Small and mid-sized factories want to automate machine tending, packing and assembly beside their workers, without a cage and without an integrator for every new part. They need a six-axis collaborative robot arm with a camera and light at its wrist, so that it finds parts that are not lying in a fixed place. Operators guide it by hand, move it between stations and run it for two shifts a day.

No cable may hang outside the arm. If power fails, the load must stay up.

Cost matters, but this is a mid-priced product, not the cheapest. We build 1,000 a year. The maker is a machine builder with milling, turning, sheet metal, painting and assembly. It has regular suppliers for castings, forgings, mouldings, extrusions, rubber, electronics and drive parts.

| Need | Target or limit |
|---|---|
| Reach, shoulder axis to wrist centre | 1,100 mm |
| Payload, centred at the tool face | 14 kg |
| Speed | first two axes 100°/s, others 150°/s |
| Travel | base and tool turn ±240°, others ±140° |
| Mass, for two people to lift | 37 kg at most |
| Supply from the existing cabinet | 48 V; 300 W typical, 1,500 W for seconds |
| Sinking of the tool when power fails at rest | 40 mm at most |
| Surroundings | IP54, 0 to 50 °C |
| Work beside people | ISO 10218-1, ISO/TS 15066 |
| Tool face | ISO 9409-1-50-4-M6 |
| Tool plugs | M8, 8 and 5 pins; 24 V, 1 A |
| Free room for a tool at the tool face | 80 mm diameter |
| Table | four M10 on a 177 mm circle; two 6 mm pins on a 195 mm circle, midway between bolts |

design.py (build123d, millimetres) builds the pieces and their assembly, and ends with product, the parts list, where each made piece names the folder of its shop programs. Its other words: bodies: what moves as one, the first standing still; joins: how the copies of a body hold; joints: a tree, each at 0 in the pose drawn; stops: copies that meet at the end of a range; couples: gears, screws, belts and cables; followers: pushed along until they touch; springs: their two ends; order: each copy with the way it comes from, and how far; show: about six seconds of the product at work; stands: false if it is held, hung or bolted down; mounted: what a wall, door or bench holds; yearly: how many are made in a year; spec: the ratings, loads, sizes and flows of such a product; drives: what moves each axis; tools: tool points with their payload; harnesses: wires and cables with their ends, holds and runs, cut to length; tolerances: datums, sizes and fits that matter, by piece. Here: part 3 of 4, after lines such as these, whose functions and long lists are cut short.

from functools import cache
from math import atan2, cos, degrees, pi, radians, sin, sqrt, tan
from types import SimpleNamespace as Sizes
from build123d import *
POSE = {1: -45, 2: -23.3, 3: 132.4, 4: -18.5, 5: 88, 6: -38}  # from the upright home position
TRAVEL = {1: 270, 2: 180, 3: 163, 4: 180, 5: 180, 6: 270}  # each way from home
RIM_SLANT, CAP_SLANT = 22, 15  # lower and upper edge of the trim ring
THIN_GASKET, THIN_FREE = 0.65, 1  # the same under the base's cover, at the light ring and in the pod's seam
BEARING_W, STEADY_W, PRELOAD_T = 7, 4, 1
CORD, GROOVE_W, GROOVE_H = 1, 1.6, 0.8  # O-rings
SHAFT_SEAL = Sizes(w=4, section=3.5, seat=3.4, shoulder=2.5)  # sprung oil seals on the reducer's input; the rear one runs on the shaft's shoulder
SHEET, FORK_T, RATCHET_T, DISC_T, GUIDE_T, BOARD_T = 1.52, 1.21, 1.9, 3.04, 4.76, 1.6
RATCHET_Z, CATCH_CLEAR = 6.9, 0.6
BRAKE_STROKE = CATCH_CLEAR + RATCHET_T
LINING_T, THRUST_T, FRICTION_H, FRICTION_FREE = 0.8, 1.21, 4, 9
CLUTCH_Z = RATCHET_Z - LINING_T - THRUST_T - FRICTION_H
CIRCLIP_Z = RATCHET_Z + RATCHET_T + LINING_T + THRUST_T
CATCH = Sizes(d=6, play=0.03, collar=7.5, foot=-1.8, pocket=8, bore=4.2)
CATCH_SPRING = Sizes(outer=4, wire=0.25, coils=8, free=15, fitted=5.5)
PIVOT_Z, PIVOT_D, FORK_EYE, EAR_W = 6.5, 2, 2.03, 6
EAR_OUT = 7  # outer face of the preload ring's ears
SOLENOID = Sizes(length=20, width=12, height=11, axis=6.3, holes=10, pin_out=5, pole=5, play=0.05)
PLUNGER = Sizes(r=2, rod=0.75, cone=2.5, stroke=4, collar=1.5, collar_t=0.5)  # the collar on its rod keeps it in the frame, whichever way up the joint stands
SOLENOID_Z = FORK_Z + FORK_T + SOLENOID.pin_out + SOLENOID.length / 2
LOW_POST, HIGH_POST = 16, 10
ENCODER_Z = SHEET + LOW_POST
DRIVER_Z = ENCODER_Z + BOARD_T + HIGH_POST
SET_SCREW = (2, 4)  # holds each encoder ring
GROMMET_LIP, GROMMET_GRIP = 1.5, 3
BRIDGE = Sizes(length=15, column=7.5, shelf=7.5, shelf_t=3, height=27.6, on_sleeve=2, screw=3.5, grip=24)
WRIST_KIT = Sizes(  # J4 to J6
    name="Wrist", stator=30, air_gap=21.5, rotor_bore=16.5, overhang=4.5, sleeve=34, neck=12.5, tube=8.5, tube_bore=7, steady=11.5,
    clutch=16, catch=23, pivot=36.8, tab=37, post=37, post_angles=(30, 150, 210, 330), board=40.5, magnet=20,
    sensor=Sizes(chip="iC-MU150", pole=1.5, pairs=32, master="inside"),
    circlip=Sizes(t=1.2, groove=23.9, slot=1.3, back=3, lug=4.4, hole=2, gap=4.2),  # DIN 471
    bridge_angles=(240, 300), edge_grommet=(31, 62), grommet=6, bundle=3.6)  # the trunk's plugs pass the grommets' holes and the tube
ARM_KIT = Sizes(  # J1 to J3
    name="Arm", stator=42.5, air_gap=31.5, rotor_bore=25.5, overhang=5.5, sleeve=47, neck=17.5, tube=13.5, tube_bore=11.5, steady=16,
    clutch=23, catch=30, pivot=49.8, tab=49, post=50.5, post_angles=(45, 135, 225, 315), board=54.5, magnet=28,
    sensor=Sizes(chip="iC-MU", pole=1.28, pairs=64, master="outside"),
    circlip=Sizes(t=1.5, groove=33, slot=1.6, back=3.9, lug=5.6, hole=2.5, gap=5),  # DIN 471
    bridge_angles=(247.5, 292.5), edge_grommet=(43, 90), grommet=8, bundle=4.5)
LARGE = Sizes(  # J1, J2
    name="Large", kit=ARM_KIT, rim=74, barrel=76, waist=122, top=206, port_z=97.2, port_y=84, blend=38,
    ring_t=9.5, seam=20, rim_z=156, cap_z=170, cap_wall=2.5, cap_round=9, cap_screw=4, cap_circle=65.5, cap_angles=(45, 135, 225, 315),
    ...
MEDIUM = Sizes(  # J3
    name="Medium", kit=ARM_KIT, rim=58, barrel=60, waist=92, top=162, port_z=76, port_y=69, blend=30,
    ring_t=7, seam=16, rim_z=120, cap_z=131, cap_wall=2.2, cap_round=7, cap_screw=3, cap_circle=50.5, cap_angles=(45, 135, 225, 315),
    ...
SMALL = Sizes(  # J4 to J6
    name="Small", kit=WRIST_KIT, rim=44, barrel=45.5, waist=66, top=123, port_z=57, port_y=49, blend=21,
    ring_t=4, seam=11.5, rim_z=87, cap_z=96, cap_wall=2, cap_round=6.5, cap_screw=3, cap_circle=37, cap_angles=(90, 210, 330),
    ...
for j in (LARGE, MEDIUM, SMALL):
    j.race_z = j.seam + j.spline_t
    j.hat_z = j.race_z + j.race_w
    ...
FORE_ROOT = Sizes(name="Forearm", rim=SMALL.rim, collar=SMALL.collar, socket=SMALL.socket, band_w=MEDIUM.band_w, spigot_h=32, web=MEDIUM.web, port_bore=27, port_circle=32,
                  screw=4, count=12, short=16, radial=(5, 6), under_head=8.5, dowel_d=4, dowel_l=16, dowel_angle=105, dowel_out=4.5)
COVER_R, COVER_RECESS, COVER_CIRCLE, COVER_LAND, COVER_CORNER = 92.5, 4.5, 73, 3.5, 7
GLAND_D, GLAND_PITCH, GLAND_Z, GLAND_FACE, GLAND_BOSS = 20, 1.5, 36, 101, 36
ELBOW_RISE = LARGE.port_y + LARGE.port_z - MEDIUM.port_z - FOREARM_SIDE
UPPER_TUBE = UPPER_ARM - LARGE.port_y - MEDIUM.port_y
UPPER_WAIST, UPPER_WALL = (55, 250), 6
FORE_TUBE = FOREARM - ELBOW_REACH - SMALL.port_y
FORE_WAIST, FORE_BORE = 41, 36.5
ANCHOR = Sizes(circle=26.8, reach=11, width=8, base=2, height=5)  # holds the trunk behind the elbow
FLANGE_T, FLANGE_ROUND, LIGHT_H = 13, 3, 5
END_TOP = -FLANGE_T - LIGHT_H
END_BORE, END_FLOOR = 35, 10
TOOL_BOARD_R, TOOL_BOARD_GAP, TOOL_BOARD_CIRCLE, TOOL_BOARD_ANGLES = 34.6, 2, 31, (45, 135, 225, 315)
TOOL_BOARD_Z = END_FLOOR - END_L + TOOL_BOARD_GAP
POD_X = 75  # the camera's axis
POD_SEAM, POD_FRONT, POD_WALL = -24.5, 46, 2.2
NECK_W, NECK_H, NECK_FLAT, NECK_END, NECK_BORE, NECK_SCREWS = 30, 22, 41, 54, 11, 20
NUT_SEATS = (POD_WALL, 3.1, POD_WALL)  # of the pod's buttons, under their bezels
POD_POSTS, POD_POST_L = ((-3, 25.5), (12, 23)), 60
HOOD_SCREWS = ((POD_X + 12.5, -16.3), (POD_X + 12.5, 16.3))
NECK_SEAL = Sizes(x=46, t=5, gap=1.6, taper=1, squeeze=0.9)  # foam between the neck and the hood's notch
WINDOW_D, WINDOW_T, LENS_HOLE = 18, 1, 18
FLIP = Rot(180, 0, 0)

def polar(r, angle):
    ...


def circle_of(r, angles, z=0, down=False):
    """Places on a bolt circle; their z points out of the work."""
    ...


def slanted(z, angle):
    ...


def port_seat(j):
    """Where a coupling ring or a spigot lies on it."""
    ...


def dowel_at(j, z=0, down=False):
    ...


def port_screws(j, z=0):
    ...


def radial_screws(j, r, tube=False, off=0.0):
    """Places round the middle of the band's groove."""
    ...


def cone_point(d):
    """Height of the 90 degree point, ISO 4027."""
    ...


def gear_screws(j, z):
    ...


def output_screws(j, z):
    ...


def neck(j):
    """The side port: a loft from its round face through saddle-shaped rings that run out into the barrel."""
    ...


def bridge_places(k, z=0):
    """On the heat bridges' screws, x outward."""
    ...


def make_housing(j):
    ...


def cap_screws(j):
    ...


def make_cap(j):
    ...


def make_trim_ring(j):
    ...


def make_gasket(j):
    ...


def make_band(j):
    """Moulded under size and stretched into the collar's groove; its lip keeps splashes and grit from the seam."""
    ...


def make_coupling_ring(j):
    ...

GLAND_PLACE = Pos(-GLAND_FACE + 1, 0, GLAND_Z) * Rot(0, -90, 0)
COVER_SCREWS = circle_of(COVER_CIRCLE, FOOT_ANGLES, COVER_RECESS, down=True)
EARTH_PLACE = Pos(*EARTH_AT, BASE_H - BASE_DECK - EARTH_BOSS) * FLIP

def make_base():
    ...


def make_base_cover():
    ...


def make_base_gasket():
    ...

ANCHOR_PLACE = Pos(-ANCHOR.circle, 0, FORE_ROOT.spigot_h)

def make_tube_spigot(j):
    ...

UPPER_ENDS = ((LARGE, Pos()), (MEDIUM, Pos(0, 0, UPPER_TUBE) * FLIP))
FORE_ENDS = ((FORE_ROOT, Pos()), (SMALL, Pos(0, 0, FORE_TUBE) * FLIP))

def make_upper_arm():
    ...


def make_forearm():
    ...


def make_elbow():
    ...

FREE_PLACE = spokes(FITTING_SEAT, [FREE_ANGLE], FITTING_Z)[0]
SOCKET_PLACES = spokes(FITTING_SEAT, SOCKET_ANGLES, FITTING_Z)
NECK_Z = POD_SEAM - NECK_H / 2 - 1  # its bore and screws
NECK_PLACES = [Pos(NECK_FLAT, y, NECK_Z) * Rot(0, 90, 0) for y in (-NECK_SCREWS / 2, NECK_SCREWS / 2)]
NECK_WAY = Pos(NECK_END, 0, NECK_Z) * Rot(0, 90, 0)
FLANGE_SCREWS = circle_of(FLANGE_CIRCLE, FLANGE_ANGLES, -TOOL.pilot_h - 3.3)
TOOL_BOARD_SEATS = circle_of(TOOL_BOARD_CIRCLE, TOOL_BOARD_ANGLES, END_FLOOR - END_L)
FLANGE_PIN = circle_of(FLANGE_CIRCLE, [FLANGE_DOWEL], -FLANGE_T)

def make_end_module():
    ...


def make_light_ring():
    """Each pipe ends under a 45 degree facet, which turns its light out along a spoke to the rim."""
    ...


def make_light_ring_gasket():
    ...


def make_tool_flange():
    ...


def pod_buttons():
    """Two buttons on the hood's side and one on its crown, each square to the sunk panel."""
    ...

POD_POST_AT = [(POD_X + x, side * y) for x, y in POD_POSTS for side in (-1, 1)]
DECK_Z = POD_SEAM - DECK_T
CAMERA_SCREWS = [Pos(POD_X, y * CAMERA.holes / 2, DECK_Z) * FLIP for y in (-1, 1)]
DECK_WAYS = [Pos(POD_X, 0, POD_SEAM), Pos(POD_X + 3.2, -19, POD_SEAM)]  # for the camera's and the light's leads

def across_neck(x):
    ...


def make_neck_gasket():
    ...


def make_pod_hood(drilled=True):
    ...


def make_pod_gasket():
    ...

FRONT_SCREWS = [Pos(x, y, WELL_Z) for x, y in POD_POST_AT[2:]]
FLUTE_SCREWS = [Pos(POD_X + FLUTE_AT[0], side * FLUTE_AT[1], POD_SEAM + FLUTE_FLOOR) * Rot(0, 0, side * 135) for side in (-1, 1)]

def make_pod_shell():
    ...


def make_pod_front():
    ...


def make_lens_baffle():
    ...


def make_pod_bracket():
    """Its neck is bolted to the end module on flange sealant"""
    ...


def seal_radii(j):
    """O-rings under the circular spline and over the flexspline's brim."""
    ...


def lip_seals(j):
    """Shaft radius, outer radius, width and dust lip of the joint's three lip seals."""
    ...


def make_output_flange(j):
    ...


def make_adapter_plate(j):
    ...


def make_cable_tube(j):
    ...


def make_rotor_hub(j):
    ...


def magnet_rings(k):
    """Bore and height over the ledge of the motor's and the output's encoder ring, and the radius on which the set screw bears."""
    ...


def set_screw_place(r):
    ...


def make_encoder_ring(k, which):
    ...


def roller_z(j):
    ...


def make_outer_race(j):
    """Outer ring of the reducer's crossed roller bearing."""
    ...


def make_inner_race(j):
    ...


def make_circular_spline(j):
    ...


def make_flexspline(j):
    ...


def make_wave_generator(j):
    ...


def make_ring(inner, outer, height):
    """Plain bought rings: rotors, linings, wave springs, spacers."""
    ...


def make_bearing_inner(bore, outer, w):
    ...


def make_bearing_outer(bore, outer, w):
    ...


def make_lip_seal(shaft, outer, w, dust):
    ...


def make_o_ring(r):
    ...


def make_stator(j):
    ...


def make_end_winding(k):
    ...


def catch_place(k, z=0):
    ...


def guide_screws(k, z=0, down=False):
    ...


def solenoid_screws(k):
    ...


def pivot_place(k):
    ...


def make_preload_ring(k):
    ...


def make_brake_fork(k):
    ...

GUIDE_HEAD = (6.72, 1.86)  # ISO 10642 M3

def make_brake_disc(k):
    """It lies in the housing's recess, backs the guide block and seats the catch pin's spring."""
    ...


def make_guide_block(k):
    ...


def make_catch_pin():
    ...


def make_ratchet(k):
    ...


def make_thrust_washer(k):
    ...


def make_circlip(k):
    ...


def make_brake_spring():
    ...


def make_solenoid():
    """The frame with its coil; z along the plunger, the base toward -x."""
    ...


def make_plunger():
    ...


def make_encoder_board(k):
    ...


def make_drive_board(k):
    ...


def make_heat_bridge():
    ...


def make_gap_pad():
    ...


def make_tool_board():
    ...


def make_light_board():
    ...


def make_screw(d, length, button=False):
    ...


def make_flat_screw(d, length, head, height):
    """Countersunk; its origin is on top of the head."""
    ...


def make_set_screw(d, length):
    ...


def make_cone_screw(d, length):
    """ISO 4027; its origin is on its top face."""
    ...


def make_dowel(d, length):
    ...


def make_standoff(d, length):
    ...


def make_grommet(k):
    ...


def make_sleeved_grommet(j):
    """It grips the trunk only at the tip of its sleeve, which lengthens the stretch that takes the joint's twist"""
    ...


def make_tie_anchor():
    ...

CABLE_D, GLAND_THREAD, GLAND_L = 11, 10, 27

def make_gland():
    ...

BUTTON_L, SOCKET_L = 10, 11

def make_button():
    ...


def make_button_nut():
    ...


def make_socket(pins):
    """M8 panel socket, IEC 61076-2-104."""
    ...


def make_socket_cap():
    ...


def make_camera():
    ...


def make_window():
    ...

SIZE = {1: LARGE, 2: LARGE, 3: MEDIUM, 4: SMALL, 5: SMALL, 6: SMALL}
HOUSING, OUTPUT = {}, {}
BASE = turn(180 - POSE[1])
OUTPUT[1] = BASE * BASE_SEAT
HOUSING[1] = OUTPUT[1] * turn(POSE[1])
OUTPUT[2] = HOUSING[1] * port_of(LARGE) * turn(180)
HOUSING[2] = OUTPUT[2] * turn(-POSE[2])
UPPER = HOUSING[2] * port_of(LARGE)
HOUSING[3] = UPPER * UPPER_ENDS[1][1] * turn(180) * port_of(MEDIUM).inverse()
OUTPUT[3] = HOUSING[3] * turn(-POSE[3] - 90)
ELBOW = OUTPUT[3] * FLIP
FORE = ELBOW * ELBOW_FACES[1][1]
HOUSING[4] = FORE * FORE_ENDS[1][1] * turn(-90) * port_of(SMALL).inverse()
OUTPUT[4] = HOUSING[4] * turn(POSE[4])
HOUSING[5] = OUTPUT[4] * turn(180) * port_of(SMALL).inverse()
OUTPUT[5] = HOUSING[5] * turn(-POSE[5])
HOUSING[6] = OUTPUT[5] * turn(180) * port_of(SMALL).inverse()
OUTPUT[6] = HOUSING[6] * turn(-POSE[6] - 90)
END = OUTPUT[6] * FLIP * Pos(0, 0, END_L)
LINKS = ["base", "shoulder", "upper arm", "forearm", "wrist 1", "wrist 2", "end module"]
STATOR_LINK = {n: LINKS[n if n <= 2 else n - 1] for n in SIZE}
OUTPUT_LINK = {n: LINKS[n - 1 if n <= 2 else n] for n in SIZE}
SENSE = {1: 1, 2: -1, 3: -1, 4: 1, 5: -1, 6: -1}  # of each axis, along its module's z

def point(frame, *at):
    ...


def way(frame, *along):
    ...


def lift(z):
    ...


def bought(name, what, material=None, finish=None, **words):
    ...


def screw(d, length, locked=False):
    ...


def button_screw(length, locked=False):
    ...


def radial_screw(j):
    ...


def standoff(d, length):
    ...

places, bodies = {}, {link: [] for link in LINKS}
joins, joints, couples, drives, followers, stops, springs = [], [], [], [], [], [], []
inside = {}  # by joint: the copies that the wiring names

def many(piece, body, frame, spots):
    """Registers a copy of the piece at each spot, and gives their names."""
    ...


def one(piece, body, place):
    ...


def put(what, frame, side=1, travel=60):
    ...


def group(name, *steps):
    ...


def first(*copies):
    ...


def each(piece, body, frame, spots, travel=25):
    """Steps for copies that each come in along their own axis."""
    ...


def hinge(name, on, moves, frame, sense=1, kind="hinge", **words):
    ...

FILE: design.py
def brake_steps(n):
    """Disc, preload ring and guide block with the sprung catch pin, fork and solenoid. Drawn released."""
    k, link, ledge = SIZE[n].kit, STATOR_LINK[n], HOUSING[n] * lift(SIZE[n].ledge)
    coil, pivot, seat = ledge * Pos(SOLENOID.axis - k.tab, 0, SOLENOID_Z), ledge * pivot_place(k), ledge * catch_place(k, CATCH.foot)
    slide, lever, rod = f"J{n} brake catch", f"J{n} brake fork", f"J{n} brake plunger"
    disc, ring = one(f"{k.name} brake disc", link, ledge), one(f"{k.name} preload ring", link, ledge)
    spring, catch = one("Brake spring", link, seat), one("Catch pin", slide, ledge * catch_place(k))
    block = one(f"{k.name} guide block", link, ledge * lift(SHEET))
    block_screws = many("Guide screw with thread lock", link, ledge, guide_screws(k, -DISC_T, down=True))
    fork = one(f"{k.name} brake fork", lever, ledge)
    pin = one("Pivot pin", link, pivot * FLIP)
    solenoid, plunger = one("Brake solenoid", link, coil), one("Solenoid plunger", rod, coil)
    screws = many(screw(2, 3, True), link, ledge, solenoid_screws(k))
    joins.append([pin, ring, "press"])
    hinge(slide, link, slide, ledge * catch_place(k, SHEET + GUIDE_T / 2), kind="slide", range=[0, BRAKE_STROKE])
    hinge(lever, link, lever, pivot * lift(-EAR_OUT), range=[0, 3])
    hinge(rod, link, rod, coil, kind="slide", range=[0, PLUNGER.stroke])
    # Without current the sprung pin pushes fork and plunger back; with it the plunger presses on the fork
    followers.extend([{"joint": lever, "between": [fork, catch], "pushed": True}, {"joint": rod, "between": [plunger, fork], "toward": -1}])
    stops.extend([{"joint": slide, "at": 0, "between": [catch, disc]}, {"joint": slide, "at": BRAKE_STROKE, "between": [catch, block]},
                  {"joint": rod, "at": PLUNGER.stroke, "between": [plunger, solenoid]}])
    springs.append({"copy": spring, "from": [link, point(seat, 0, 0, 0)], "to": [slide, point(seat, 0, 0, CATCH_SPRING.fitted)]})
    inside[n].solenoid = solenoid
    return [group(f"J{n} brake", first(disc), *[put(name, ledge) for name in (ring, spring, catch, block)], put(block_screws, ledge, -1),
                  put(fork, ledge), put(pin, pivot), put([solenoid, plunger], ledge), put(screws, ledge * solenoid_screws(k)[0])),
            put(f"@J{n} brake", ledge, 1, 100)]


def clutch_steps(n):
    """On the rotor hub: the wave spring, the ratchet between two linings and two keyed washers, and the circlip."""
    j, spin, slip, ledge = SIZE[n], f"J{n} rotor", f"J{n} ratchet", HOUSING[n] * lift(SIZE[n].ledge)
    spring = one(f"{j.name} friction spring", spin, ledge * lift(CLUTCH_Z))
    washers = many(f"{j.kit.name} thrust washer", spin, ledge, [lift(CLUTCH_Z + FRICTION_H), lift(CIRCLIP_Z - THRUST_T)])
    linings = many(f"{j.kit.name} friction lining", spin, ledge, [lift(RATCHET_Z - LINING_T), lift(RATCHET_Z + RATCHET_T)])
    ratchet, clip = one(f"{j.kit.name} ratchet", slip, ledge * lift(RATCHET_Z)), one(f"{j.kit.name} circlip", spin, ledge * lift(CIRCLIP_Z))
    hinge(slip, spin, slip, ledge * lift(RATCHET_Z + RATCHET_T / 2), holds_by=[linings[0], ratchet])
    return [put(name, ledge, 1, 100) for name in (spring, washers[0], linings[0], ratchet, linings[1], washers[1], clip)]


def magnet_steps(k, which, body, ledge):
    """An encoder ring, and its set screw. Feeler gauge and key reach them over the low side of the housing's rim, once the encoder board is fixed."""
    _, z, seat = magnet_rings(k)[which]
    return [put(one(f"{k.name} {which} encoder ring", body, ledge * lift(z)), ledge, 1, 100),
            *each("Set screw with thread lock", body, ledge * lift(z), [set_screw_place(seat + SET_SCREW[1])])]


def bridge_steps(k, link, ledge):
    """The heat bridges, seated on thermal paste, and their pads, which the drive board squeezes by a quarter."""
    bridges, pads = many("Heat bridge", link, ledge, bridge_places(k)), many("Gap pad", link, ledge, bridge_places(k, BRIDGE.height))
    joins.extend([pad, bridge, "glue"] for pad, bridge in zip(pads, bridges))
    return [put(bridges, ledge, 1, 100), put(many(screw(3, 30, True), link, ledge, bridge_places(k, BRIDGE.grip)), ledge, 1, 100), put(pads, ledge, 1, 100)]

def module_steps(n):
    """One joint module, built aside: motor and reducer from the output end, brake, encoders and boards from the cap's."""
    j, here, out = SIZE[n], HOUSING[n], OUTPUT[n]
    k, link, far, spin, ledge = j.kit, STATOR_LINK[n], OUTPUT_LINK[n], f"J{n} rotor", HOUSING[n] * lift(SIZE[n].ledge)
    housing = one(f"{j.name} housing", link, here)
    stator = one(f"{j.name} stator", link, here * lift(j.stack_z))
    windings = many(f"{j.name} winding", link, here, [lift(j.stack_z) * FLIP, lift(j.stack_top)])
    outer, hat, adapter = (one(f"{j.name} {name}", link, here) for name in ("outer race", "flexspline", "adapter plate"))
    inner, spline, flange, tube = (one(f"{j.name} {name}", far, out) for name in ("inner race", "circular spline", "output flange", "cable tube"))
    shaft, hub = one(f"{j.name} wave generator", spin, here), one(f"{j.name} rotor hub", spin, here)
    rotor = one(f"{j.name} rotor", spin, here * lift(j.stack_z))
    front_in, rear_in = many(f"{j.name} bearing inner ring", spin, here, [lift(j.seam - BEARING_W), lift(j.rear_bearing_z)])
    front_out = one(f"{j.name} bearing outer ring", far, out * lift(j.seam - BEARING_W))
    rear_out = one(f"{j.name} bearing outer ring", link, here * lift(j.rear_bearing_z))
    steady_in, steady_out = one(f"{k.name} tube bearing inner ring", far, out * lift(j.steady_z)), one(f"{k.name} tube bearing outer ring", spin, here * lift(j.steady_z))
    washer = one(f"{j.name} wave washer", far, out * lift(j.seam - BEARING_W - PRELOAD_T))
    out_seal = one(f"{j.name} output seal", far, out * lift(j.seam - GROOVE_H / 2))
    rear_seal = one(f"{j.name} adapter seal", link, here * lift(j.adapter_z + GROOVE_H / 2))
    joint_lip = one(f"{j.name} joint seal", link, here * lift(j.seam))
    front_lip = one(f"{j.name} front shaft seal", far, out * lift(j.front_seal_z))
    rear_lip = one(f"{j.name} rear shaft seal", link, here * lift(j.rear_seal_z + SHAFT_SEAL.w) * FLIP)
    motor_ring, motor_ring_screw = magnet_steps(k, "motor", spin, ledge)
    encoder = one(f"{k.name} encoder board", link, ledge * lift(ENCODER_Z))
    driver = one(f"{k.name} drive board", link, ledge * lift(DRIVER_Z))
    centre = one(f"{j.name} sleeved grommet" if j.spout else f"{k.name} grommet", link, ledge * lift(DRIVER_Z))
    edge = one(f"{k.name} grommet", link, ledge * Pos(*polar(*k.edge_grommet), DRIVER_Z))
    inside[n] = Sizes(housing=housing, winding=windings[1], encoder=encoder, driver=driver, centre=centre, edge=edge)
    joins.extend([[stator, housing, "glue"], [rotor, hub, "glue"], [hub, shaft, "press"], [front_in, shaft, "press"], [rear_in, shaft, "press"],
                  [rear_out, adapter, "glue"], [steady_out, hub, "press"], [tube, flange, "press"],
                  [joint_lip, housing, "press"], [front_lip, flange, "press"], [rear_lip, adapter, "press"]])
    hinge(f"J{n}", LINKS[n - 1], LINKS[n], here * lift(roller_z(j)), SENSE[n], range=[-TRAVEL[n] - POSE[n], TRAVEL[n] - POSE[n]])
    hinge(spin, link, spin, here * lift(j.rear_bearing_z + BEARING_W / 2))
    couples.append({"follows": spin, "drive": f"J{n}", "ratio": (j.ratio + 1) * SENSE[n] * (-1 if n <= 2 else 1), "between": [shaft, spline], "unit": True})
    drives.append({"joint": f"J{n}", "by": [stator, rotor], "rated": j.rated, "peak": j.peak, "speed": j.speed, "brake": True})
    return [first(housing), put([stator, *windings], here, -1, 130),
            group(f"J{n} adapter", first(adapter), put([rear_in, rear_out], here, -1), put(rear_lip, here, -1), put(rear_seal, here, -1)),
            group(f"J{n} hub", first(hub), put([steady_in, steady_out], here, -1), put(rotor, here, 1, 70)),
            group(f"J{n} gear", first(outer, inner, spline, hat, shaft), put([front_in, front_out], here, -1), put(f"@J{n} adapter", here), put(f"@J{n} hub", here)),
            put(f"@J{n} gear", here, -1, 140),
            put(many(screw(j.screw, j.gear_screw, True), link, here, gear_screws(j, j.gear_head_z)), here, -1, 80),
            put(joint_lip, here, -1),
            group(f"J{n} output", first(flange), put(front_lip, here), put(washer, here), put(out_seal, here), put(tube, here)),
            put(f"@J{n} output", here, -1, 150),
            put(many(screw(j.screw, j.out_screw, True), far, out, output_screws(j, j.out_head_z)), here, -1),
            *brake_steps(n),
            put(many(standoff(3, LOW_POST), link, ledge, circle_of(k.post, k.post_angles, SHEET)), here, 1, 100),
            *clutch_steps(n), motor_ring, put(encoder, here, 1, 100),
            put(many(standoff(3, HIGH_POST), link, ledge, circle_of(k.post, k.post_angles, ENCODER_Z + BOARD_T)), here, 1, 100),
            motor_ring_screw, *magnet_steps(k, "output", far, ledge), *bridge_steps(k, link, ledge),
            group(f"J{n} board", first(driver), {"put": [centre, edge], "in_place": "opened"}), put(f"@J{n} board", here, 1, 100),
            *([put(many(screw(3, 6), link, here, circle_of(k.post, plain, j.driver_top)), here)]
              if (plain := [a for a in k.post_angles if j.cap_circle > k.post or a not in j.cap_angles]) else []),
            put(many(standoff(j.cap_screw, j.cap_post), link, here, circle_of(j.cap_circle, j.cap_angles, j.post_z)), here, 1, 100)]


def port_steps(j, what, link, face):
    """A coupling ring or a tube spigot, bolted to a face; its dowel clocks both neighbours."""
    kind = button_screw(j.short, True) if j is SMALL else screw(j.screw, j.short, True)
    ring, dowel = one(f"{j.name} {what}", link, face), one(f"{(MEDIUM if j is FORE_ROOT else j).name} dowel", link, face * dowel_at(j, -j.dowel_out)[0])
    joins.append([dowel, ring, "press"])
    return [group(f"pinned {ring}", first(ring), put(dowel, face, -1)), put(f"@pinned {ring}", face), put(many(kind, link, face, port_screws(j, j.under_head)), face)]


def band_step(j, link, place):
    # A closed ring: it waits on the link until the screws are in, and is then stretched into its groove
    return {"put": [one(f"{j.name} band", link, place)], "in_place": "opened"}


def radial_steps(j, link, frame, tube=False):
    """A seam's screws, tightened crosswise; their points stand in the dimples."""
    d, length = j.radial
    return each(radial_screw(j), link, frame, radial_screws(j, j.socket + length - cone_point(d), tube))


def seam_steps(n):
    """The screws that draw a module's output flange onto its coupling ring, and the band over them."""
    j, link = SIZE[n], OUTPUT_LINK[n]
    return [*radial_steps(j, link, OUTPUT[n]), band_step(j, link, OUTPUT[n] * lift(j.ring_t))]


def tube_steps(link, frame, j, end):
    return [*radial_steps(j, link, frame * end, tube=True), band_step(j, link, frame * end * lift(j.band_w) * FLIP)]


def cap_steps(n):
    j, link, here = SIZE[n], STATOR_LINK[n], HOUSING[n]
    gasket = one(f"{j.name} gasket", link, here * slanted(j.rim_z, RIM_SLANT).location)
    trim, cap = one(f"{j.name} trim ring", link, here), one(f"{j.name} cap", link, here)
    joins.extend([[gasket, inside[n].housing, "glue"], [trim, cap, "glue"]])  # the bond seals ring and cap, which come off as one
    return [put(gasket, here, 1, 90), group(f"J{n} cap", first(cap), put(trim, here, -1)), put(f"@J{n} cap", here, 1, 90),
            put(many(screw(j.cap_screw, 8), link, here, cap_screws(j)), here)]


def end_steps():
    link, board = "end module", END * lift(TOOL_BOARD_Z)
    sockets = [one(name, link, END * p) for name, p in zip(("Digital socket", "Analogue socket"), SOCKET_PLACES)]
    joins.extend([f"Socket cap-{k + 1}", name, "press"] for k, name in enumerate(sockets))
    joins.extend([a + "-1", b + "-1", "glue"] for a, b in (("Camera window", "Lens baffle"), ("Lens baffle", "Pod front"), ("Pod front", "Pod shell"),
                                                           ("Neck gasket", "Pod bracket"), ("Pod gasket", "Pod hood")))
    dowel, front = one("Small dowel", link, END * FLANGE_PIN[0] * lift(SMALL.dowel_out - SMALL.dowel_l)), END * Pos(POD_X, 0, POD_FRONT)
    joins.append([dowel, "End module-1", "press"])
    gaskets = many("Light ring gasket", link, END, [lift(END_TOP), lift(-FLANGE_T - THIN_FREE)])
    return [put(many("Board spacer", link, END, TOOL_BOARD_SEATS), END),
            group("tool board", first(one("Tool board", link, board)), {"put": [one("Small sleeved grommet", link, board)], "in_place": "opened"}), put("@tool board", END),
            put(many(screw(2.5, 8), link, END * lift(TOOL_BOARD_GAP + BOARD_T), TOOL_BOARD_SEATS), END),
            *each("Push button", link, END, [FREE_PLACE]), *[put(name, END * p) for name, p in zip(sockets, SOCKET_PLACES)], *each("Socket cap", link, END, SOCKET_PLACES),
            group("camera", first(one("Pod bracket", link, END)), put(one("Camera", link, END * Pos(POD_X, 0, POD_SEAM)), END),
                  put(many(screw(3, 8), link, END, CAMERA_SCREWS), END, -1)),
            put("@camera", END * NECK_WAY), put(many(screw(4, 20), link, END * Pos(NECK_END - NECK_FLAT, 0, 0), NECK_PLACES), END * NECK_WAY),
            put(one("Neck gasket", link, END * across_neck(NECK_SEAL.x).location), END, -1, 30),
            group("hood", first(one("Pod hood", link, END)), *each("Push button", link, END, pod_buttons()),
                  *[put(one("Button nut", link, END * p * lift(-seat)), END * p, -1, 9) for p, seat in zip(pod_buttons(), NUT_SEATS)]),
            put("@hood", END, -1, 40),
            put(many(bought("Hood screw", "TAPPING 2.9x13"), link, END, [Pos(x, y, POD_SEAM) for x, y in HOOD_SCREWS]), END, 1, 90),
            put(many(standoff(3, POD_POST_L), link, END, [Pos(x, y, POD_SEAM) for x, y in POD_POST_AT]), END, 1, 90),
            put(one("Light board", link, END * Pos(POD_X, 0, POD_SEAM + POD_POST_L)), END),
            put(many(screw(3, 6), link, END, [Pos(x, y, POD_SEAM + POD_POST_L + BOARD_T) for x, y in POD_POST_AT[:2]]), END),
            put(one("Pod gasket", link, END), END, 1, 90),
            group("front", first(one("Pod front", link, END)), put(one("Lens baffle", link, front), END, -1), put(one("Camera window", link, front * lift(-WINDOW_T - 0.3)), END)),
            group("shell", first(one("Pod shell", link, END)), put("@front", END)),
            put("@shell", END, 1, 90), put(many(screw(3, 8), link, END, FRONT_SCREWS), END), put(many(screw(3, 10), link, END, FLUTE_SCREWS), END, 1, 90),
            put(dowel, END), put(gaskets[0], END), put(one("Light ring", link, END * lift(END_TOP + THIN_GASKET)), END), put(gaskets[1], END),
            put(one("Tool flange", link, END), END), put(many(screw(3, 10, True), link, END, FLANGE_SCREWS), END)]


EARTH_LUG = 0.8  # the earth wire's ring terminal; its screw is listed with the base, but driven when the cable is in
order = [
    group("base", first(one("Base", "base", BASE)), put(one("Cable gland", "base", BASE * GLAND_PLACE), BASE * GLAND_PLACE),
          put(one(screw(4, 6), "base", BASE * EARTH_PLACE * lift(EARTH_LUG)), BASE, -1, 80)),
    first("@base"),
    *port_steps(LARGE, "coupling ring", "base", OUTPUT[1]),
    group("J1", *module_steps(1)), put("@J1", OUTPUT[1]), *seam_steps(1),
    *port_steps(LARGE, "coupling ring", "shoulder", OUTPUT[2]),
    group("J2", *module_steps(2)), put("@J2", OUTPUT[2]), *seam_steps(2),
    *port_steps(LARGE, "tube spigot", "upper arm", HOUSING[2] * port_seat(LARGE)), put(one("Upper arm", "upper arm", UPPER), UPPER), *tube_steps("upper arm", UPPER, *UPPER_ENDS[0]),
    group("J3", *module_steps(3), *port_steps(MEDIUM, "tube spigot", "upper arm", HOUSING[3] * port_seat(MEDIUM))), put("@J3", UPPER), *tube_steps("upper arm", UPPER, *UPPER_ENDS[1]),
    group("elbow", first(one("Elbow", "forearm", ELBOW)), *port_steps(MEDIUM, "coupling ring", "forearm", OUTPUT[3]), *port_steps(FORE_ROOT, "tube spigot", "forearm", FORE),
          put(one("Tie anchor", "forearm", FORE * ANCHOR_PLACE), FORE), put(one(button_screw(6, True), "forearm", FORE * ANCHOR_PLACE * lift(ANCHOR.base)), FORE)),
    put("@elbow", ELBOW), *seam_steps(3),
    put(one("Forearm", "forearm", FORE), FORE), *tube_steps("forearm", FORE, *FORE_ENDS[0]),
    group("J4", *module_steps(4), *port_steps(SMALL, "tube spigot", "forearm", HOUSING[4] * port_seat(SMALL))), put("@J4", FORE), *tube_steps("forearm", FORE, *FORE_ENDS[1]),
    group("J5", *module_steps(5), *port_steps(SMALL, "coupling ring", "wrist 1", OUTPUT[4])), put("@J5", OUTPUT[4], -1), *seam_steps(4),
    group("J6", *module_steps(6), *port_steps(SMALL, "coupling ring", "wrist 2", OUTPUT[5])), put("@J6", OUTPUT[5], -1), *seam_steps(5),
    group("end", first(one("End module", "end module", END)), *port_steps(SMALL, "coupling ring", "end module", OUTPUT[6])), put("@end", END), *seam_steps(6),
    *end_steps(),
    *[step for n in SIZE for step in cap_steps(n)],
    put(one("Base gasket", "base", BASE * lift(COVER_RECESS - THIN_GASKET)), BASE, -1),
    put(one("Base cover", "base", BASE * lift(COVER_RECESS - THIN_GASKET - SHEET)), BASE, -1),
    put(many(button_screw(6, True), "base", BASE * lift(-THIN_GASKET - SHEET), COVER_SCREWS), BASE, -1),
]

# ================================================================ wiring
# Rails: 48 V from the control box, 16 A without end and 31 A (1500 W) for the seconds of a lift, behind a 16 A time-lag fuse; it passes from board to board (in J1, out J2; the bus in J7, out J6).
#   The stop button has the drives brake the arm, and contactors then cut the rail (category 1).
#   Each pole has two wires. The box's fuse guards them as far as J4; behind it, a 12 A time-lag fuse at each wrist board's outlet, which bears 8.5 A at 50 C.
#   A wrist axis draws 3.5 A at most and the tool board 1 A; a resettable 2.6 A, which holds 1.7 A on the warm board, guards the tool's 24 V, 1.5 A.
#   Each drive board makes 12 V, 1 A (gate drivers, brake), 5 V, 0.4 A (encoders) and 3.3 V, 0.25 A; the tool board 24 V, 1.7 A (tool, camera, light), 5 V and 3.3 V.
# Each motor hangs on its drive board's bridge (J3), its two encoders on J4, and its brake on J5, pulsed from the 12 V; without current it shuts.
#   A shunt regulates the coil to 0.75 A for 0.2 s and then to 0.3 A; the dip in the current tells that the plunger has gone home, and only then the motor starts.
# The tool board serves the tool sockets (J2, J3), the FREE button (J4), the supply of camera and light (J5) and the pod's buttons (J6).
# The camera's serial video (1 Gb/s) has its own screened 100 ohm pair to the control box, which loses 13 dB at most; it parts at each board, in two latched sockets (in J8, out J9).
SUPPLY_LEAD = ["+48V", "+48V", "GND", "GND"]
BUS_LEAD = ["TX+", "TX-", "RX+", "RX-"]
VIDEO_LEAD = ["VIDEO+", "VIDEO-", "GND"]
ENCODER_LEAD = ["+5V", "GND", "SCK", "MOSI", "MISO", "CS_MOTOR", "CS_OUTPUT"]
DIGITAL_LEAD = ["+24V_TOOL", "DI0", "DI1", "DI2", "DO0", "DO1", "DO2", "GND"]
ANALOGUE_LEAD = ["+24V_TOOL", "DI3", "DO3", "AI", "GND"]
CAMERA_LEAD = ["+24V", "GND", "+24V", "LIGHT"]
BUTTON_LEAD = ["KEY1", "GND", "KEY2", "GND", "KEY3", "GND"]
# Wire and amps behind each joint. The lines are fine-stranded, lie loose in the shafts, and are gripped untwisted with the joint at home.
# They bear 1700 (AWG16), 2000 (AWG18, pairs) and 2500 (AWG20) degrees a metre; the stretch along the axis gets 1500 in J1 and 1850 in J6.
TRUNK_POWER = {0: ("AWG16", 16), 1: ("AWG16", 16), 2: ("AWG16", 16), 3: ("AWG18", 11.5), 4: ("AWG20", 8), 5: ("AWG20", 4.5), 6: ("AWG20", 1)}
PAIRS = (("TX", "RX", "orange"), ("RX", "TX", "green"))  # name at the near end, at the far end, colour
DATA = Sizes(core=0.05, pair=0.9, screened=1)  # AWG30, which the contacts of JST GH take
COLOURS = ["brown", "orange", "yellow", "green", "blue", "violet", "grey", "white"]
TRUNK_RUNS = {  # free lengths: the supply, bus and video plugs to their grommet, on through the joint, and the next grommet to its three plugs
    1: (56, 35, 46, 265, 60, 68, 50), 2: (56, 35, 46, 129, 325, 133, 56, 35, 50), 3: (57, 51, 34, 263, 270, 116, 38, 31, 34),
    4: (48, 34, 38, 162, 35, 31, 34), 5: (48, 34, 38, 162, 35, 31, 34), 6: (48, 34, 38, 146, 41, 42, 33)}
HEAVY_CONTACTS = {"amps": 8.5}  # Micro-Fit contacts for AWG18
TUBES = {2: Sizes(frame=UPPER, fixing={"by": "tape", "on": "Large tube spigot-1"}, tube="Upper arm-1", after="@pinned Large tube spigot-1", way=[],
                  root=(0, LARGE.port_bore - 6.5, LARGE.spigot_h / 2), tip=(0, MEDIUM.rim - UPPER_WALL - 5, UPPER_TUBE - 60)),
         3: Sizes(frame=FORE, fixing={"tie": "Tie anchor-1"}, tube="Forearm-1", after="@elbow", way=[point(ELBOW, 22, 0, 0.85 * ELBOW_RISE)],
                  root=(ANCHOR.reach - ANCHOR.circle + 2.5, 0, FORE_ROOT.spigot_h + ANCHOR.height / 2), tip=(FORE_BORE - 3.5, 0, FORE_TUBE - 60))}
harnesses = []


def harness(name, after, ends, runs, wires, **words):
    harnesses.append({"name": name, "after": after, "ends": ends, "runs": runs, "wires": wires, **words})


def socket(board, ref, **words):
    return {"board": board, "ref": ref, **words}


def end_on(copy, by, frame, at, out, row=(1, 0, 0), **words):
    return {"on": copy, "by": by, "at": point(frame, *at), "out": way(frame, *out), "row": way(frame, *row), **words}


def hold(frame, at, along, **words):
    return {"at": point(frame, *at), "along": way(frame, *along), **words}


def leads(nets, near, far, size="AWG28", amps=0.1, start=1):
    return [[net, f"{near}.{start + k}", f"{far}.{k + 1}", f"{size} PTFE {'red' if net[0] == '+' else 'black' if net == 'GND' else COLOURS[start + k - 1]}",
             amps if net[0] == "+" or net in ("GND", "BRAKE") else min(amps, 0.25)] for k, net in enumerate(nets)]


def centre_grip(j, board_top, by):
    """The hold of a board's centre grommet, and the point over its sleeve from which the lines arch down to their plugs."""
    if not j.spout:
        return hold(board_top, (0, 0, -BOARD_T / 2), (0, 0, 1), by=by), []
    return hold(board_top, (0, 0, j.spout - GROMMET_GRIP / 2), (0, 0, 1), by=by), [point(board_top, 0, 0, j.spout + 3)]


def through_shaft(n):
    """From a drive board's centre grommet down the hollow shaft: the hold, the points under it, and those over it."""
    j, here = SIZE[n], HOUSING[n]
    grip, over = centre_grip(j, here * lift(j.driver_top), inside[n].centre)
    return grip, [point(here, 0, 0, j.ledge), point(here, 0, 0, j.hub_z + 8)], over


def through_port(n):
    """From its edge grommet past the motor and out of the side port."""
    j, here, (x, y) = SIZE[n], HOUSING[n], polar(*SIZE[n].kit.edge_grommet)
    bend = (0.75 * x, j.kit.sleeve + 1.5, j.ledge + 7) if j is SMALL else (0, j.kit.sleeve + 7, j.ledge + 4)
    return hold(here, (x, y, j.driver_top - BOARD_T / 2), (0, 0, 1), by=inside[n].edge), [point(here, *bend)], []


def trunk_wires(n, near="near", near_bus="near bus", near_video="near video", bus_pin=1, video_pin=1):
    """Supply wires, twisted pairs and video line behind joint n."""
    size, amps = TRUNK_POWER[n]
    wires = [["+48V_OUT>" * (net == "+48V" and n >= 4) + net, f"{near}.{pin}", f"far.{pin}", f"{size} PTFE flex {'black' if net == 'GND' else 'red'}", amps / SUPPLY_LEAD.count(net)]
             for pin, net in enumerate(SUPPLY_LEAD, 1)]
    pairs = [{"kind": f"2x{DATA.core} twisted pair, PTFE robot cable", "d": DATA.pair, "from": near_bus, "to": "far bus",
              "cores": [[f"B_{a}{s}>A_{b}{s}" if n else f"A_{b}{s}", str(BUS_LEAD.index(a + s) + bus_pin), str(BUS_LEAD.index(b + s) + 1), shade, 0.02]
                        for s, shade in (("+", colour), ("-", "white"))]} for a, b, colour in PAIRS]
    return wires, [*pairs, video_pair(near_video, "far video", video_pin)]


def video_pair(near, far, near_pin=1, far_pin=1):
    """Its spiral screen ends in the third contact."""
    return {"kind": f"2x{DATA.core} screened twisted pair, PTFE robot cable", "d": DATA.screened, "from": near, "to": far,
            "cores": [[net, str(near_pin + k), str(far_pin + k), shade, 0.02] for k, (net, shade) in enumerate(zip(VIDEO_LEAD, ("blue", "white", "screen")))]}


def inlet(n, **words):
    """The three plugs on the board of joint n; the tool board counts as the seventh."""
    board = inside[n].driver if n in SIZE else "Tool board-1"
    return {"far": socket(board, "J1", keyed="marked IN", **(HEAVY_CONTACTS if n == 4 else {}), **words), "far bus": socket(board, "J7", keyed="marked IN", **words),
            "far video": socket(board, "J8", keyed="marked IN", **words)}


def robot_cable():
    grommet, shaft, over = through_shaft(1)
    gland, stud = BASE * GLAND_PLACE, BASE * EARTH_PLACE
    wires, pairs = trunk_wires(0, "near", "near", "near", bus_pin=5, video_pin=9)
    cores = [[net, a[5:], a[5:], f"{size.split()[-1]} 1.35 mm2", amps] for net, a, _, size, amps in wires] + [["PE", "12", "12", "green-yellow 1.5 mm2", 0]]
    cores += [[net, a, a, shade, amps] for pair in pairs for net, a, _, shade, amps in pair["cores"]]
    harness("Robot cable", "@J1",
            {"box": {"by": "open", "at": point(gland, 0, 0, GLAND_L + 12), "out": way(gland, 0, 0, -1)}, "near": hold(gland, (0, 0, -GLAND_THREAD - 12), (0, 0, -1), by="strip"),
             **inlet(1), "earth": end_on("Screw M4x6-1", "ring M4", stud, (0, 0, 0), (-0.8, 0.6, 0), (0, 0, 1))},
            [["box", 18, "gland", 43, "near"], ["near", 285, point(BASE, -25, 0, GLAND_Z + 4), *shaft[::-1], "grommet", 60, *over, "far"], ["grommet", 68, *over, "far bus"],
             ["grommet", 50, *over, "far video"], ["near", 95, point(BASE, -45, 25, GLAND_Z + 10), "earth"]],
            wires + [["PE", "near.12", "earth.1", "1.5 mm2 green-yellow"]],
            holds={"gland": hold(gland, (0, 0, GLAND_L - 6), (0, 0, 1), by="Cable gland-1"), "grommet": grommet},
            cables=[{"kind": "12x0.08 screened hybrid robot cable", "d": CABLE_D, "from": "box", "to": "near", "cores": cores}, *pairs])


def trunk(n):
    """From joint n's drive board to the next board. Its plugs pass every bore, so a joint or a board is changed by unplugging."""
    (out, down, over_out), last = (through_port if n <= 2 else through_shaft)(n), n == 6
    if last:
        (into, over_in), up = centre_grip(SMALL, END * lift(TOOL_BOARD_Z + BOARD_T), f"Small sleeved grommet-{len(places['Small sleeved grommet'])}"), []
    else:
        into, up, over_in = (through_shaft if n == 1 else through_port)(n + 1)
    holds, (near, near_bus, near_video, *middle, far, far_bus, far_video) = {"out": out, "in": into}, TRUNK_RUNS[n]
    between, after, later = [], "@tool board" if last else f"@J{n + 1}", {}
    if n in TUBES:  # fixed to the spigot before the tube goes on, and taped to the tube's wall before the next joint does
        t, later = TUBES[n], {"after": after}
        between, after = [*t.way, "root", middle[1], "tip", middle[2]], t.after
        holds |= {"root": hold(t.frame, t.root, (0, 0, 1), **t.fixing), "tip": hold(t.frame, t.tip, (0, 0, 1), by="tape", on=t.tube, after=t.tube), "in": into | later}
    (wires, pairs), board = trunk_wires(n), inside[n].driver
    harness(f"Trunk {n}", after,
            {"near": socket(board, "J2", keyed="marked OUT"), "near bus": socket(board, "J6", keyed="marked OUT"),
             "near video": socket(board, "J9", keyed="marked OUT"), **inlet(n + 1, **later)},
            [["near", near, *over_out, "out"], ["near bus", near_bus, *over_out, "out"], ["near video", near_video, *over_out, "out"],
             {"via": ["out", middle[0], *down, *between, *up[::-1], "in"], **({"cover": "braid"} if n in TUBES else {})},
             ["in", far, *over_in, "far"], ["in", far_bus, *over_in, "far bus"], ["in", far_video, *over_in, "far video"]],
            wires, holds=holds, cables=pairs)


def joint_leads(n):
    j, here, own, after = SIZE[n], HOUSING[n], inside[n], f"@J{n} board"
    k, strands = j.kit, 1 if SIZE[n] is SMALL else 2
    harness(f"J{n} motor", after,
            {"motor": end_on(own.winding, "lead", here, (0, 2.5 - k.stator, j.stack_top + k.overhang - 1.2), (0, -1, 0), pitch=1.8), "drive": socket(own.driver, "J3", fitted_in_place=True)},
            [["motor", 70 if j is SMALL else 82, point(here, 0, -k.sleeve - 3.5, j.ledge + 6), point(here, 0, -k.sleeve - 4, j.driver_top + 10), "drive"]],
            [[f"MOTOR_{phase}", f"motor.{p + 1}", f"drive.{p + 1 + 3 * s}", f"{j.lead} PTFE {colour}", j.amps / strands]
             for p, (phase, colour) in enumerate(zip("UVW", ("red", "white", "black"))) for s in range(strands)])
    harness(f"J{n} brake", after,
            {"coil": end_on(own.solenoid, "lead", here, (SOLENOID.axis - k.tab, -4, j.ledge + SOLENOID_Z + SOLENOID.length / 2), (0, 0, 1), pitch=1.5), "drive": socket(own.driver, "J5")},
            [["coil", 20, "drive"]], leads(["+12V", "BRAKE"], "coil", "drive", amps=0.7))
    harness(f"J{n} encoders", after, {"sensors": socket(own.encoder, "J1"), "drive": socket(own.driver, "J4")},
            [["sensors", 30, point(here, k.board - 3.5, 0, j.driver_top + 6), "drive"]], leads(ENCODER_LEAD, "sensors", "drive"))


def end_module_leads():
    board, inward = "Tool board-1", (0, 0, -1)
    for name, place, ref, nets in zip(("Digital socket", "Analogue socket"), SOCKET_PLACES, ("J2", "J3"), (DIGITAL_LEAD, ANALOGUE_LEAD)):
        harness(name, f"{name}-1", {"tool": end_on(f"{name}-1", "lead", END * place, (0, 0, -SOCKET_L), inward, (0, 1, 0), pitch=0.9), "board": socket(board, ref, fitted_in_place=True)},
                [["tool", 24, "board"]], leads(nets, "tool", "board", "AWG26", 1.5))
    harness("FREE button", "Push button-1", {"button": end_on("Push button-1", "lead", END * FREE_PLACE, (0, 0, -BUTTON_L), inward, (0, 1, 0), pitch=2), "board": socket(board, "J4")},
            [["button", 24, "board"]], leads(["FREE", "GND"], "button", "board", amps=0.01))

    def neck(y):
        return [point(END, x, y, NECK_Z) for x in (END_BORE + 2, NECK_END)]

    light = DECK_WAYS[1].position
    harness("Camera", "@camera",
            {"board": socket(board, "J5", keyed="red mark"), "camera": end_on("Camera-1", "JST GH 5", END, (POD_X, 0, POD_SEAM), inward, (0, 1, 0)),
             "video": socket(board, "J9", keyed="marked OUT"), "light": socket("Light board-1", "J1", after="Light board-1")},
            [["board", 47, *neck(2), "fork"], ["fork", 22, "camera"], ["fork", 92, point(END, light.X, light.Y, DECK_Z), "light"], ["video", 54, *neck(0), "fork"]],
            leads(CAMERA_LEAD[:2], "board", "camera") + leads(CAMERA_LEAD[2:], "board", "light", amps=0.04, start=3),
            holds={"fork": hold(END, (NECK_END + 7, -1, NECK_Z - 1), (1, 0, 0))}, cables=[video_pair("video", "camera", far_pin=3)])
    keys = {f"key{k + 1}": end_on(f"Push button-{k + 2}", "lead", END * place, (0, 0, -BUTTON_L), inward, pitch=2) for k, place in enumerate(pod_buttons())}
    harness("Pod buttons", "@hood", {"board": socket(board, "J6", keyed="white mark"), **keys}, [["board", 52, *neck(-2), "fork"], *[["fork", 30, key] for key in keys]],
            [wire for k, key in enumerate(keys) for wire in leads(BUTTON_LEAD[2 * k:2 * k + 2], "board", key, amps=0.01, start=2 * k + 1)],
            holds={"fork": hold(END, (NECK_END + 11, 4, NECK_Z - 6), (0.8, 0.5, -0.33))})


robot_cable()
for n in SIZE:
    joint_leads(n)
    trunk(n)
end_module_leads()


def placed(name, piece):
    return [place * piece for place in places[name]]


if __name__ == "__main__":
    assembly = Compound(children=[
        *placed("Large housing", make_housing(LARGE)),  # Large housing
        *placed("Large cap", make_cap(LARGE)),  # Large cap
        *placed("Large trim ring", make_trim_ring(LARGE)),  # Large trim ring
        *placed("Large gasket", make_gasket(LARGE)),  # Large gasket
        *placed("Large band", make_band(LARGE)),  # Large band
        *placed("Large coupling ring", make_coupling_ring(LARGE)),  # Large coupling ring
        *placed("Large tube spigot", make_tube_spigot(LARGE)),  # Large tube spigot
        *placed("Large output flange", make_output_flange(LARGE)),  # Large output flange
        *placed("Large adapter plate", make_adapter_plate(LARGE)),  # Large adapter plate
        *placed("Large cable tube", make_cable_tube(LARGE)),  # Large cable tube
        *placed("Large rotor hub", make_rotor_hub(LARGE)),  # Large rotor hub
        *placed("Large outer race", make_outer_race(LARGE)),  # Large outer race
        *placed("Large inner race", make_inner_race(LARGE)),  # Large inner race
        *placed("Large circular spline", make_circular_spline(LARGE)),  # Large circular spline
        *placed("Large flexspline", make_flexspline(LARGE)),  # Large flexspline
        *placed("Large wave generator", make_wave_generator(LARGE)),  # Large wave generator
        *placed("Large stator", make_stator(LARGE)),  # Large stator
        *placed("Large winding", make_end_winding(LARGE.kit)),  # Large winding
        *placed("Large rotor", make_ring(LARGE.kit.rotor_bore, LARGE.kit.air_gap - 0.6, LARGE.stack)),  # Large rotor
        *placed("Large bearing inner ring", make_bearing_inner(LARGE.shaft, LARGE.bearing, BEARING_W)),  # Large bearing inner ring
        *placed("Large bearing outer ring", make_bearing_outer(LARGE.shaft, LARGE.bearing, BEARING_W)),  # Large bearing outer ring
        *placed("Large wave washer", make_ring(LARGE.bearing - 2.5, LARGE.bearing - 0.4, PRELOAD_T)),  # Large wave washer
        *placed("Large friction spring", make_ring(LARGE.kit.neck + 0.2, LARGE.kit.clutch - 0.5, FRICTION_H)),  # Large friction spring
        *placed("Large dowel", make_dowel(LARGE.dowel_d, LARGE.dowel_l)),  # Large dowel
        *placed("Large output seal", make_o_ring(seal_radii(LARGE)[0])),  # Large output seal
        *placed("Large adapter seal", make_o_ring(seal_radii(LARGE)[1])),  # Large adapter seal
        *placed("Large joint seal", make_lip_seal(*lip_seals(LARGE)["joint seal"])),  # Large joint seal
        *placed("Large front shaft seal", make_lip_seal(*lip_seals(LARGE)["front shaft seal"])),  # Large front shaft seal
        *placed("Large rear shaft seal", make_lip_seal(*lip_seals(LARGE)["rear shaft seal"])),  # Large rear shaft seal
        *placed("Large sleeved grommet", make_sleeved_grommet(LARGE)),  # Large sleeved grommet
        *placed("Medium housing", make_housing(MEDIUM)),  # Medium housing
        *placed("Medium cap", make_cap(MEDIUM)),  # Medium cap
        *placed("Medium trim ring", make_trim_ring(MEDIUM)),  # Medium trim ring
        *placed("Medium gasket", make_gasket(MEDIUM)),  # Medium gasket
        *placed("Medium band", make_band(MEDIUM)),  # Medium band
        *placed("Medium coupling ring", make_coupling_ring(MEDIUM)),  # Medium coupling ring
        *placed("Medium tube spigot", make_tube_spigot(MEDIUM)),  # Medium tube spigot
        *placed("Medium output flange", make_output_flange(MEDIUM)),  # Medium output flange
        *placed("Medium adapter plate", make_adapter_plate(MEDIUM)),  # Medium adapter plate
        *placed("Medium cable tube", make_cable_tube(MEDIUM)),  # Medium cable tube
        *placed("Medium rotor hub", make_rotor_hub(MEDIUM)),  # Medium rotor hub
        *placed("Medium outer race", make_outer_race(MEDIUM)),  # Medium outer race
        *placed("Medium inner race", make_inner_race(MEDIUM)),  # Medium inner race
        *placed("Medium circular spline", make_circular_spline(MEDIUM)),  # Medium circular spline
        *placed("Medium flexspline", make_flexspline(MEDIUM)),  # Medium flexspline
        *placed("Medium wave generator", make_wave_generator(MEDIUM)),  # Medium wave generator
        *placed("Medium stator", make_stator(MEDIUM)),  # Medium stator

        *placed("Medium winding", make_end_winding(MEDIUM.kit)),  # Medium winding
        *placed("Medium rotor", make_ring(MEDIUM.kit.rotor_bore, MEDIUM.kit.air_gap - 0.6, MEDIUM.stack)),  # Medium rotor
        *placed("Medium bearing inner ring", make_bearing_inner(MEDIUM.shaft, MEDIUM.bearing, BEARING_W)),  # Medium bearing inner ring
        *placed("Medium bearing outer ring", make_bearing_outer(MEDIUM.shaft, MEDIUM.bearing, BEARING_W)),  # Medium bearing outer ring
        *placed("Medium wave washer", make_ring(MEDIUM.bearing - 2.5, MEDIUM.bearing - 0.4, PRELOAD_T)),  # Medium wave washer
        *placed("Medium friction spring", make_ring(MEDIUM.kit.neck + 0.2, MEDIUM.kit.clutch - 0.5, FRICTION_H)),  # Medium friction spring
        *placed("Medium dowel", make_dowel(MEDIUM.dowel_d, MEDIUM.dowel_l)),  # Medium dowel
        *placed("Medium output seal", make_o_ring(seal_radii(MEDIUM)[0])),  # Medium output seal
        *placed("Medium adapter seal", make_o_ring(seal_radii(MEDIUM)[1])),  # Medium adapter seal
        *placed("Medium joint seal", make_lip_seal(*lip_seals(MEDIUM)["joint seal"])),  # Medium joint seal
        *placed("Medium front shaft seal", make_lip_seal(*lip_seals(MEDIUM)["front shaft seal"])),  # Medium front shaft seal
        *placed("Medium rear shaft seal", make_lip_seal(*lip_seals(MEDIUM)["rear shaft seal"])),  # Medium rear shaft seal
        *placed("Small housing", make_housing(SMALL)),  # Small housing
        *placed("Small cap", make_cap(SMALL)),  # Small cap
        *placed("Small trim ring", make_trim_ring(SMALL)),  # Small trim ring
        *placed("Small gasket", make_gasket(SMALL)),  # Small gasket
        *placed("Small band", make_band(SMALL)),  # Small band
        *placed("Small coupling ring", make_coupling_ring(SMALL)),  # Small coupling ring
        *placed("Small tube spigot", make_tube_spigot(SMALL)),  # Small tube spigot
        *placed("Small output flange", make_output_flange(SMALL)),  # Small output flange
        *placed("Small adapter plate", make_adapter_plate(SMALL)),  # Small adapter plate
        *placed("Small cable tube", make_cable_tube(SMALL)),  # Small cable tube
        *placed("Small rotor hub", make_rotor_hub(SMALL)),  # Small rotor hub
        *placed("Small outer race", make_outer_race(SMALL)),  # Small outer race
        *placed("Small inner race", make_inner_race(SMALL)),  # Small inner race
        *placed("Small circular spline", make_circular_spline(SMALL)),  # Small circular spline
        *placed("Small flexspline", make_flexspline(SMALL)),  # Small flexspline
        *placed("Small wave generator", make_wave_generator(SMALL)),  # Small wave generator
        *placed("Small stator", make_stator(SMALL)),  # Small stator
        *placed("Small winding", make_end_winding(SMALL.kit)),  # Small winding
        *placed("Small rotor", make_ring(SMALL.kit.rotor_bore, SMALL.kit.air_gap - 0.6, SMALL.stack)),  # Small rotor
        *placed("Small bearing inner ring", make_bearing_inner(SMALL.shaft, SMALL.bearing, BEARING_W)),  # Small bearing inner ring
        *placed("Small bearing outer ring", make_bearing_outer(SMALL.shaft, SMALL.bearing, BEARING_W)),  # Small bearing outer ring
        *placed("Small wave washer", make_ring(SMALL.bearing - 2.5, SMALL.bearing - 0.4, PRELOAD_T)),  # Small wave washer
        *placed("Small friction spring", make_ring(SMALL.kit.neck + 0.2, SMALL.kit.clutch - 0.5, FRICTION_H)),  # Small friction spring
        *placed("Small dowel", make_dowel(SMALL.dowel_d, SMALL.dowel_l)),  # Small dowel
        *placed("Small output seal", make_o_ring(seal_radii(SMALL)[0])),  # Small output seal
        *placed("Small adapter seal", make_o_ring(seal_radii(SMALL)[1])),  # Small adapter seal
        *placed("Small joint seal", make_lip_seal(*lip_seals(SMALL)["joint seal"])),  # Small joint seal
        *placed("Small front shaft seal", make_lip_seal(*lip_seals(SMALL)["front shaft seal"])),  # Small front shaft seal
        *placed("Small rear shaft seal", make_lip_seal(*lip_seals(SMALL)["rear shaft seal"])),  # Small rear shaft seal
        *placed("Small sleeved grommet", make_sleeved_grommet(SMALL)),  # Small sleeved grommet
        *placed("Arm preload ring", make_preload_ring(ARM_KIT)),  # Arm preload ring
        *placed("Arm brake fork", make_brake_fork(ARM_KIT)),  # Arm brake fork
        *placed("Arm thrust washer", make_thrust_washer(ARM_KIT)),  # Arm thrust washer
        *placed("Arm ratchet", make_ratchet(ARM_KIT)),  # Arm ratchet
        *placed("Arm brake disc", make_brake_disc(ARM_KIT)),  # Arm brake disc
        *placed("Arm guide block", make_guide_block(ARM_KIT)),  # Arm guide block
        *placed("Arm friction lining", make_ring(ARM_KIT.neck + 0.1, ARM_KIT.clutch, LINING_T)),  # Arm friction lining
        *placed("Arm encoder board", make_encoder_board(ARM_KIT)),  # Arm encoder board
        *placed("Arm drive board", make_drive_board(ARM_KIT)),  # Arm drive board
        *placed("Arm circlip", make_circlip(ARM_KIT)),  # Arm circlip
        *placed("Arm grommet", make_grommet(ARM_KIT)),  # Arm grommet
        *placed("Arm tube bearing inner ring", make_bearing_inner(ARM_KIT.tube, ARM_KIT.steady, STEADY_W)),  # Arm tube bearing inner ring
        *placed("Arm tube bearing outer ring", make_bearing_outer(ARM_KIT.tube, ARM_KIT.steady, STEADY_W)),  # Arm tube bearing outer ring
        *placed("Arm motor encoder ring", make_encoder_ring(ARM_KIT, "motor")),  # Arm motor encoder ring
        *placed("Arm output encoder ring", make_encoder_ring(ARM_KIT, "output")),  # Arm output encoder ring
        *placed("Wrist preload ring", make_preload_ring(WRIST_KIT)),  # Wrist preload ring
        *placed("Wrist brake fork", make_brake_fork(WRIST_KIT)),  # Wrist brake fork
        *placed("Wrist thrust washer", make_thrust_washer(WRIST_KIT)),  # Wrist thrust washer
        *placed("Wrist ratchet", make_ratchet(WRIST_KIT)),  # Wrist ratchet
        *placed("Wrist brake disc", make_brake_disc(WRIST_KIT)),  # Wrist brake disc
        *placed("Wrist guide block", make_guide_block(WRIST_KIT)),  # Wrist guide block
        *placed("Wrist friction lining", make_ring(WRIST_KIT.neck + 0.1, WRIST_KIT.clutch, LINING_T)),  # Wrist friction lining
        *placed("Wrist encoder board", make_encoder_board(WRIST_KIT)),  # Wrist encoder board
        *placed("Wrist drive board", make_drive_board(WRIST_KIT)),  # Wrist drive board
        *placed("Wrist circlip", make_circlip(WRIST_KIT)),  # Wrist circlip
        *placed("Wrist grommet", make_grommet(WRIST_KIT)),  # Wrist grommet
        *placed("Wrist tube bearing inner ring", make_bearing_inner(WRIST_KIT.tube, WRIST_KIT.steady, STEADY_W)),  # Wrist tube bearing inner ring
        *placed("Wrist tube bearing outer ring", make_bearing_outer(WRIST_KIT.tube, WRIST_KIT.steady, STEADY_W)),  # Wrist tube bearing outer ring
        *placed("Wrist motor encoder ring", make_encoder_ring(WRIST_KIT, "motor")),  # Wrist motor encoder ring
        *placed("Wrist output encoder ring", make_encoder_ring(WRIST_KIT, "output")),  # Wrist output encoder ring
        *placed("Base", make_base()),  # Base
        *placed("Base cover", make_base_cover()),  # Base cover
        *placed("Base gasket", make_base_gasket()),  # Base gasket
        *placed("Catch pin", make_catch_pin()),  # Catch pin
        *placed("Brake spring", make_brake_spring()),  # Brake spring
        *placed("Heat bridge", make_heat_bridge()),  # Heat bridge
        *placed("Gap pad", make_gap_pad()),  # Gap pad
        *placed("Forearm tube spigot", make_tube_spigot(FORE_ROOT)),  # Forearm tube spigot
        *placed("Forearm band", make_band(FORE_ROOT)),  # Forearm band
        *placed("Upper arm", make_upper_arm()),  # Upper arm
        *placed("Elbow", make_elbow()),  # Elbow
        *placed("Forearm", make_forearm()),  # Forearm
        *placed("End module", make_end_module()),  # End module
        *placed("Light ring", make_light_ring()),  # Light ring
        *placed("Tool flange", make_tool_flange()),  # Tool flange
        *placed("Tool board", make_tool_board()),  # Tool board
        *placed("Pod bracket", make_pod_bracket()),  # Pod bracket
        *placed("Pod hood", make_pod_hood()),  # Pod hood
        *placed("Pod shell", make_pod_shell()),  # Pod shell
        *placed("Pod front", make_pod_front()),  # Pod front
        *placed("Lens baffle", make_lens_baffle()),  # Lens baffle
        *placed("Pod gasket", make_pod_gasket()),  # Pod gasket
        *placed("Neck gasket", make_neck_gasket()),  # Neck gasket
        *placed("Light ring gasket", make_light_ring_gasket()),  # Light ring gasket
        *placed("Light board", make_light_board()),  # Light board
        *placed("Brake solenoid", make_solenoid()),  # Brake solenoid
        *placed("Solenoid plunger", make_plunger()),  # Solenoid plunger
        *placed("Pivot pin", make_dowel(PIVOT_D, 2 * EAR_OUT)),  # Pivot pin
        *placed("Cable gland", make_gland()),  # Cable gland
        *placed("Push button", make_button()),  # Push button
        *placed("Button nut", make_button_nut()),  # Button nut
        *placed("Digital socket", make_socket(8)),  # Digital socket
        *placed("Analogue socket", make_socket(5)),  # Analogue socket
        *placed("Socket cap", make_socket_cap()),  # Socket cap
        *placed("Tie anchor", make_tie_anchor()),  # Tie anchor
        *placed("Board spacer", make_ring(1.35, 2.5, TOOL_BOARD_GAP)),  # Board spacer
        *placed("Camera", make_camera()),  # Camera
        *placed("Camera window", make_window()),  # Camera window
        *placed("Screw M4x6", make_screw(4, 6)),  # Screw M4x6
        *placed("Screw M5x12 with thread lock", make_screw(5, 12)),  # Screw M5x12 with thread lock
        *placed("Screw M5x40 with thread lock", make_screw(5, 40)),  # Screw M5x40 with thread lock
        *placed("Screw M5x25 with thread lock", make_screw(5, 25)),  # Screw M5x25 with thread lock
        *placed("Screw M2x3 with thread lock", make_screw(2, 3)),  # Screw M2x3 with thread lock
        *placed("Standoff M3x16", make_standoff(3, 16)),  # Standoff M3x16
        *placed("Standoff M3x10", make_standoff(3, 10)),  # Standoff M3x10
        *placed("Screw M3x6", make_screw(3, 6)),  # Screw M3x6
        *placed("Standoff M4x75", make_standoff(4, 75)),  # Standoff M4x75
        *placed("Screw M4x35 with thread lock", make_screw(4, 35)),  # Screw M4x35 with thread lock
        *placed("Screw M4x20 with thread lock", make_screw(4, 20)),  # Screw M4x20 with thread lock
        *placed("Standoff M3x30", make_standoff(3, 30)),  # Standoff M3x30
        *placed("Screw M4x10 with thread lock", make_screw(4, 10)),  # Screw M4x10 with thread lock
        *placed("Button screw M3x8 with thread lock", make_screw(3, 8, button=True)),  # Button screw M3x8 with thread lock
        *placed("Button screw M3x6 with thread lock", make_screw(3, 6, button=True)),  # Button screw M3x6 with thread lock
        *placed("Screw M3x10 with thread lock", make_screw(3, 10)),  # Screw M3x10 with thread lock
        *placed("Screw M4x16 with thread lock", make_screw(4, 16)),  # Screw M4x16 with thread lock
        *placed("Cone-point set screw M6x10 with thread lock", make_cone_screw(6, 10)),  # Cone-point set screw M6x10 with thread lock
        *placed("Cone-point set screw M5x8 with thread lock", make_cone_screw(5, 8)),  # Cone-point set screw M5x8 with thread lock
        *placed("Cone-point set screw M5x6 with thread lock", make_cone_screw(5, 6)),  # Cone-point set screw M5x6 with thread lock
        *placed("Cone-point set screw M4x6 with thread lock", make_cone_screw(4, 6)),  # Cone-point set screw M4x6 with thread lock
        *placed("Screw M3x30 with thread lock", make_screw(3, 30)),  # Screw M3x30 with thread lock
        *placed("Guide screw with thread lock", make_flat_screw(3, 8, *GUIDE_HEAD)),  # Guide screw with thread lock
        *placed("Set screw with thread lock", make_set_screw(*SET_SCREW)),  # Set screw with thread lock
        *placed("Screw M3x25 with thread lock", make_screw(3, 25)),  # Screw M3x25 with thread lock
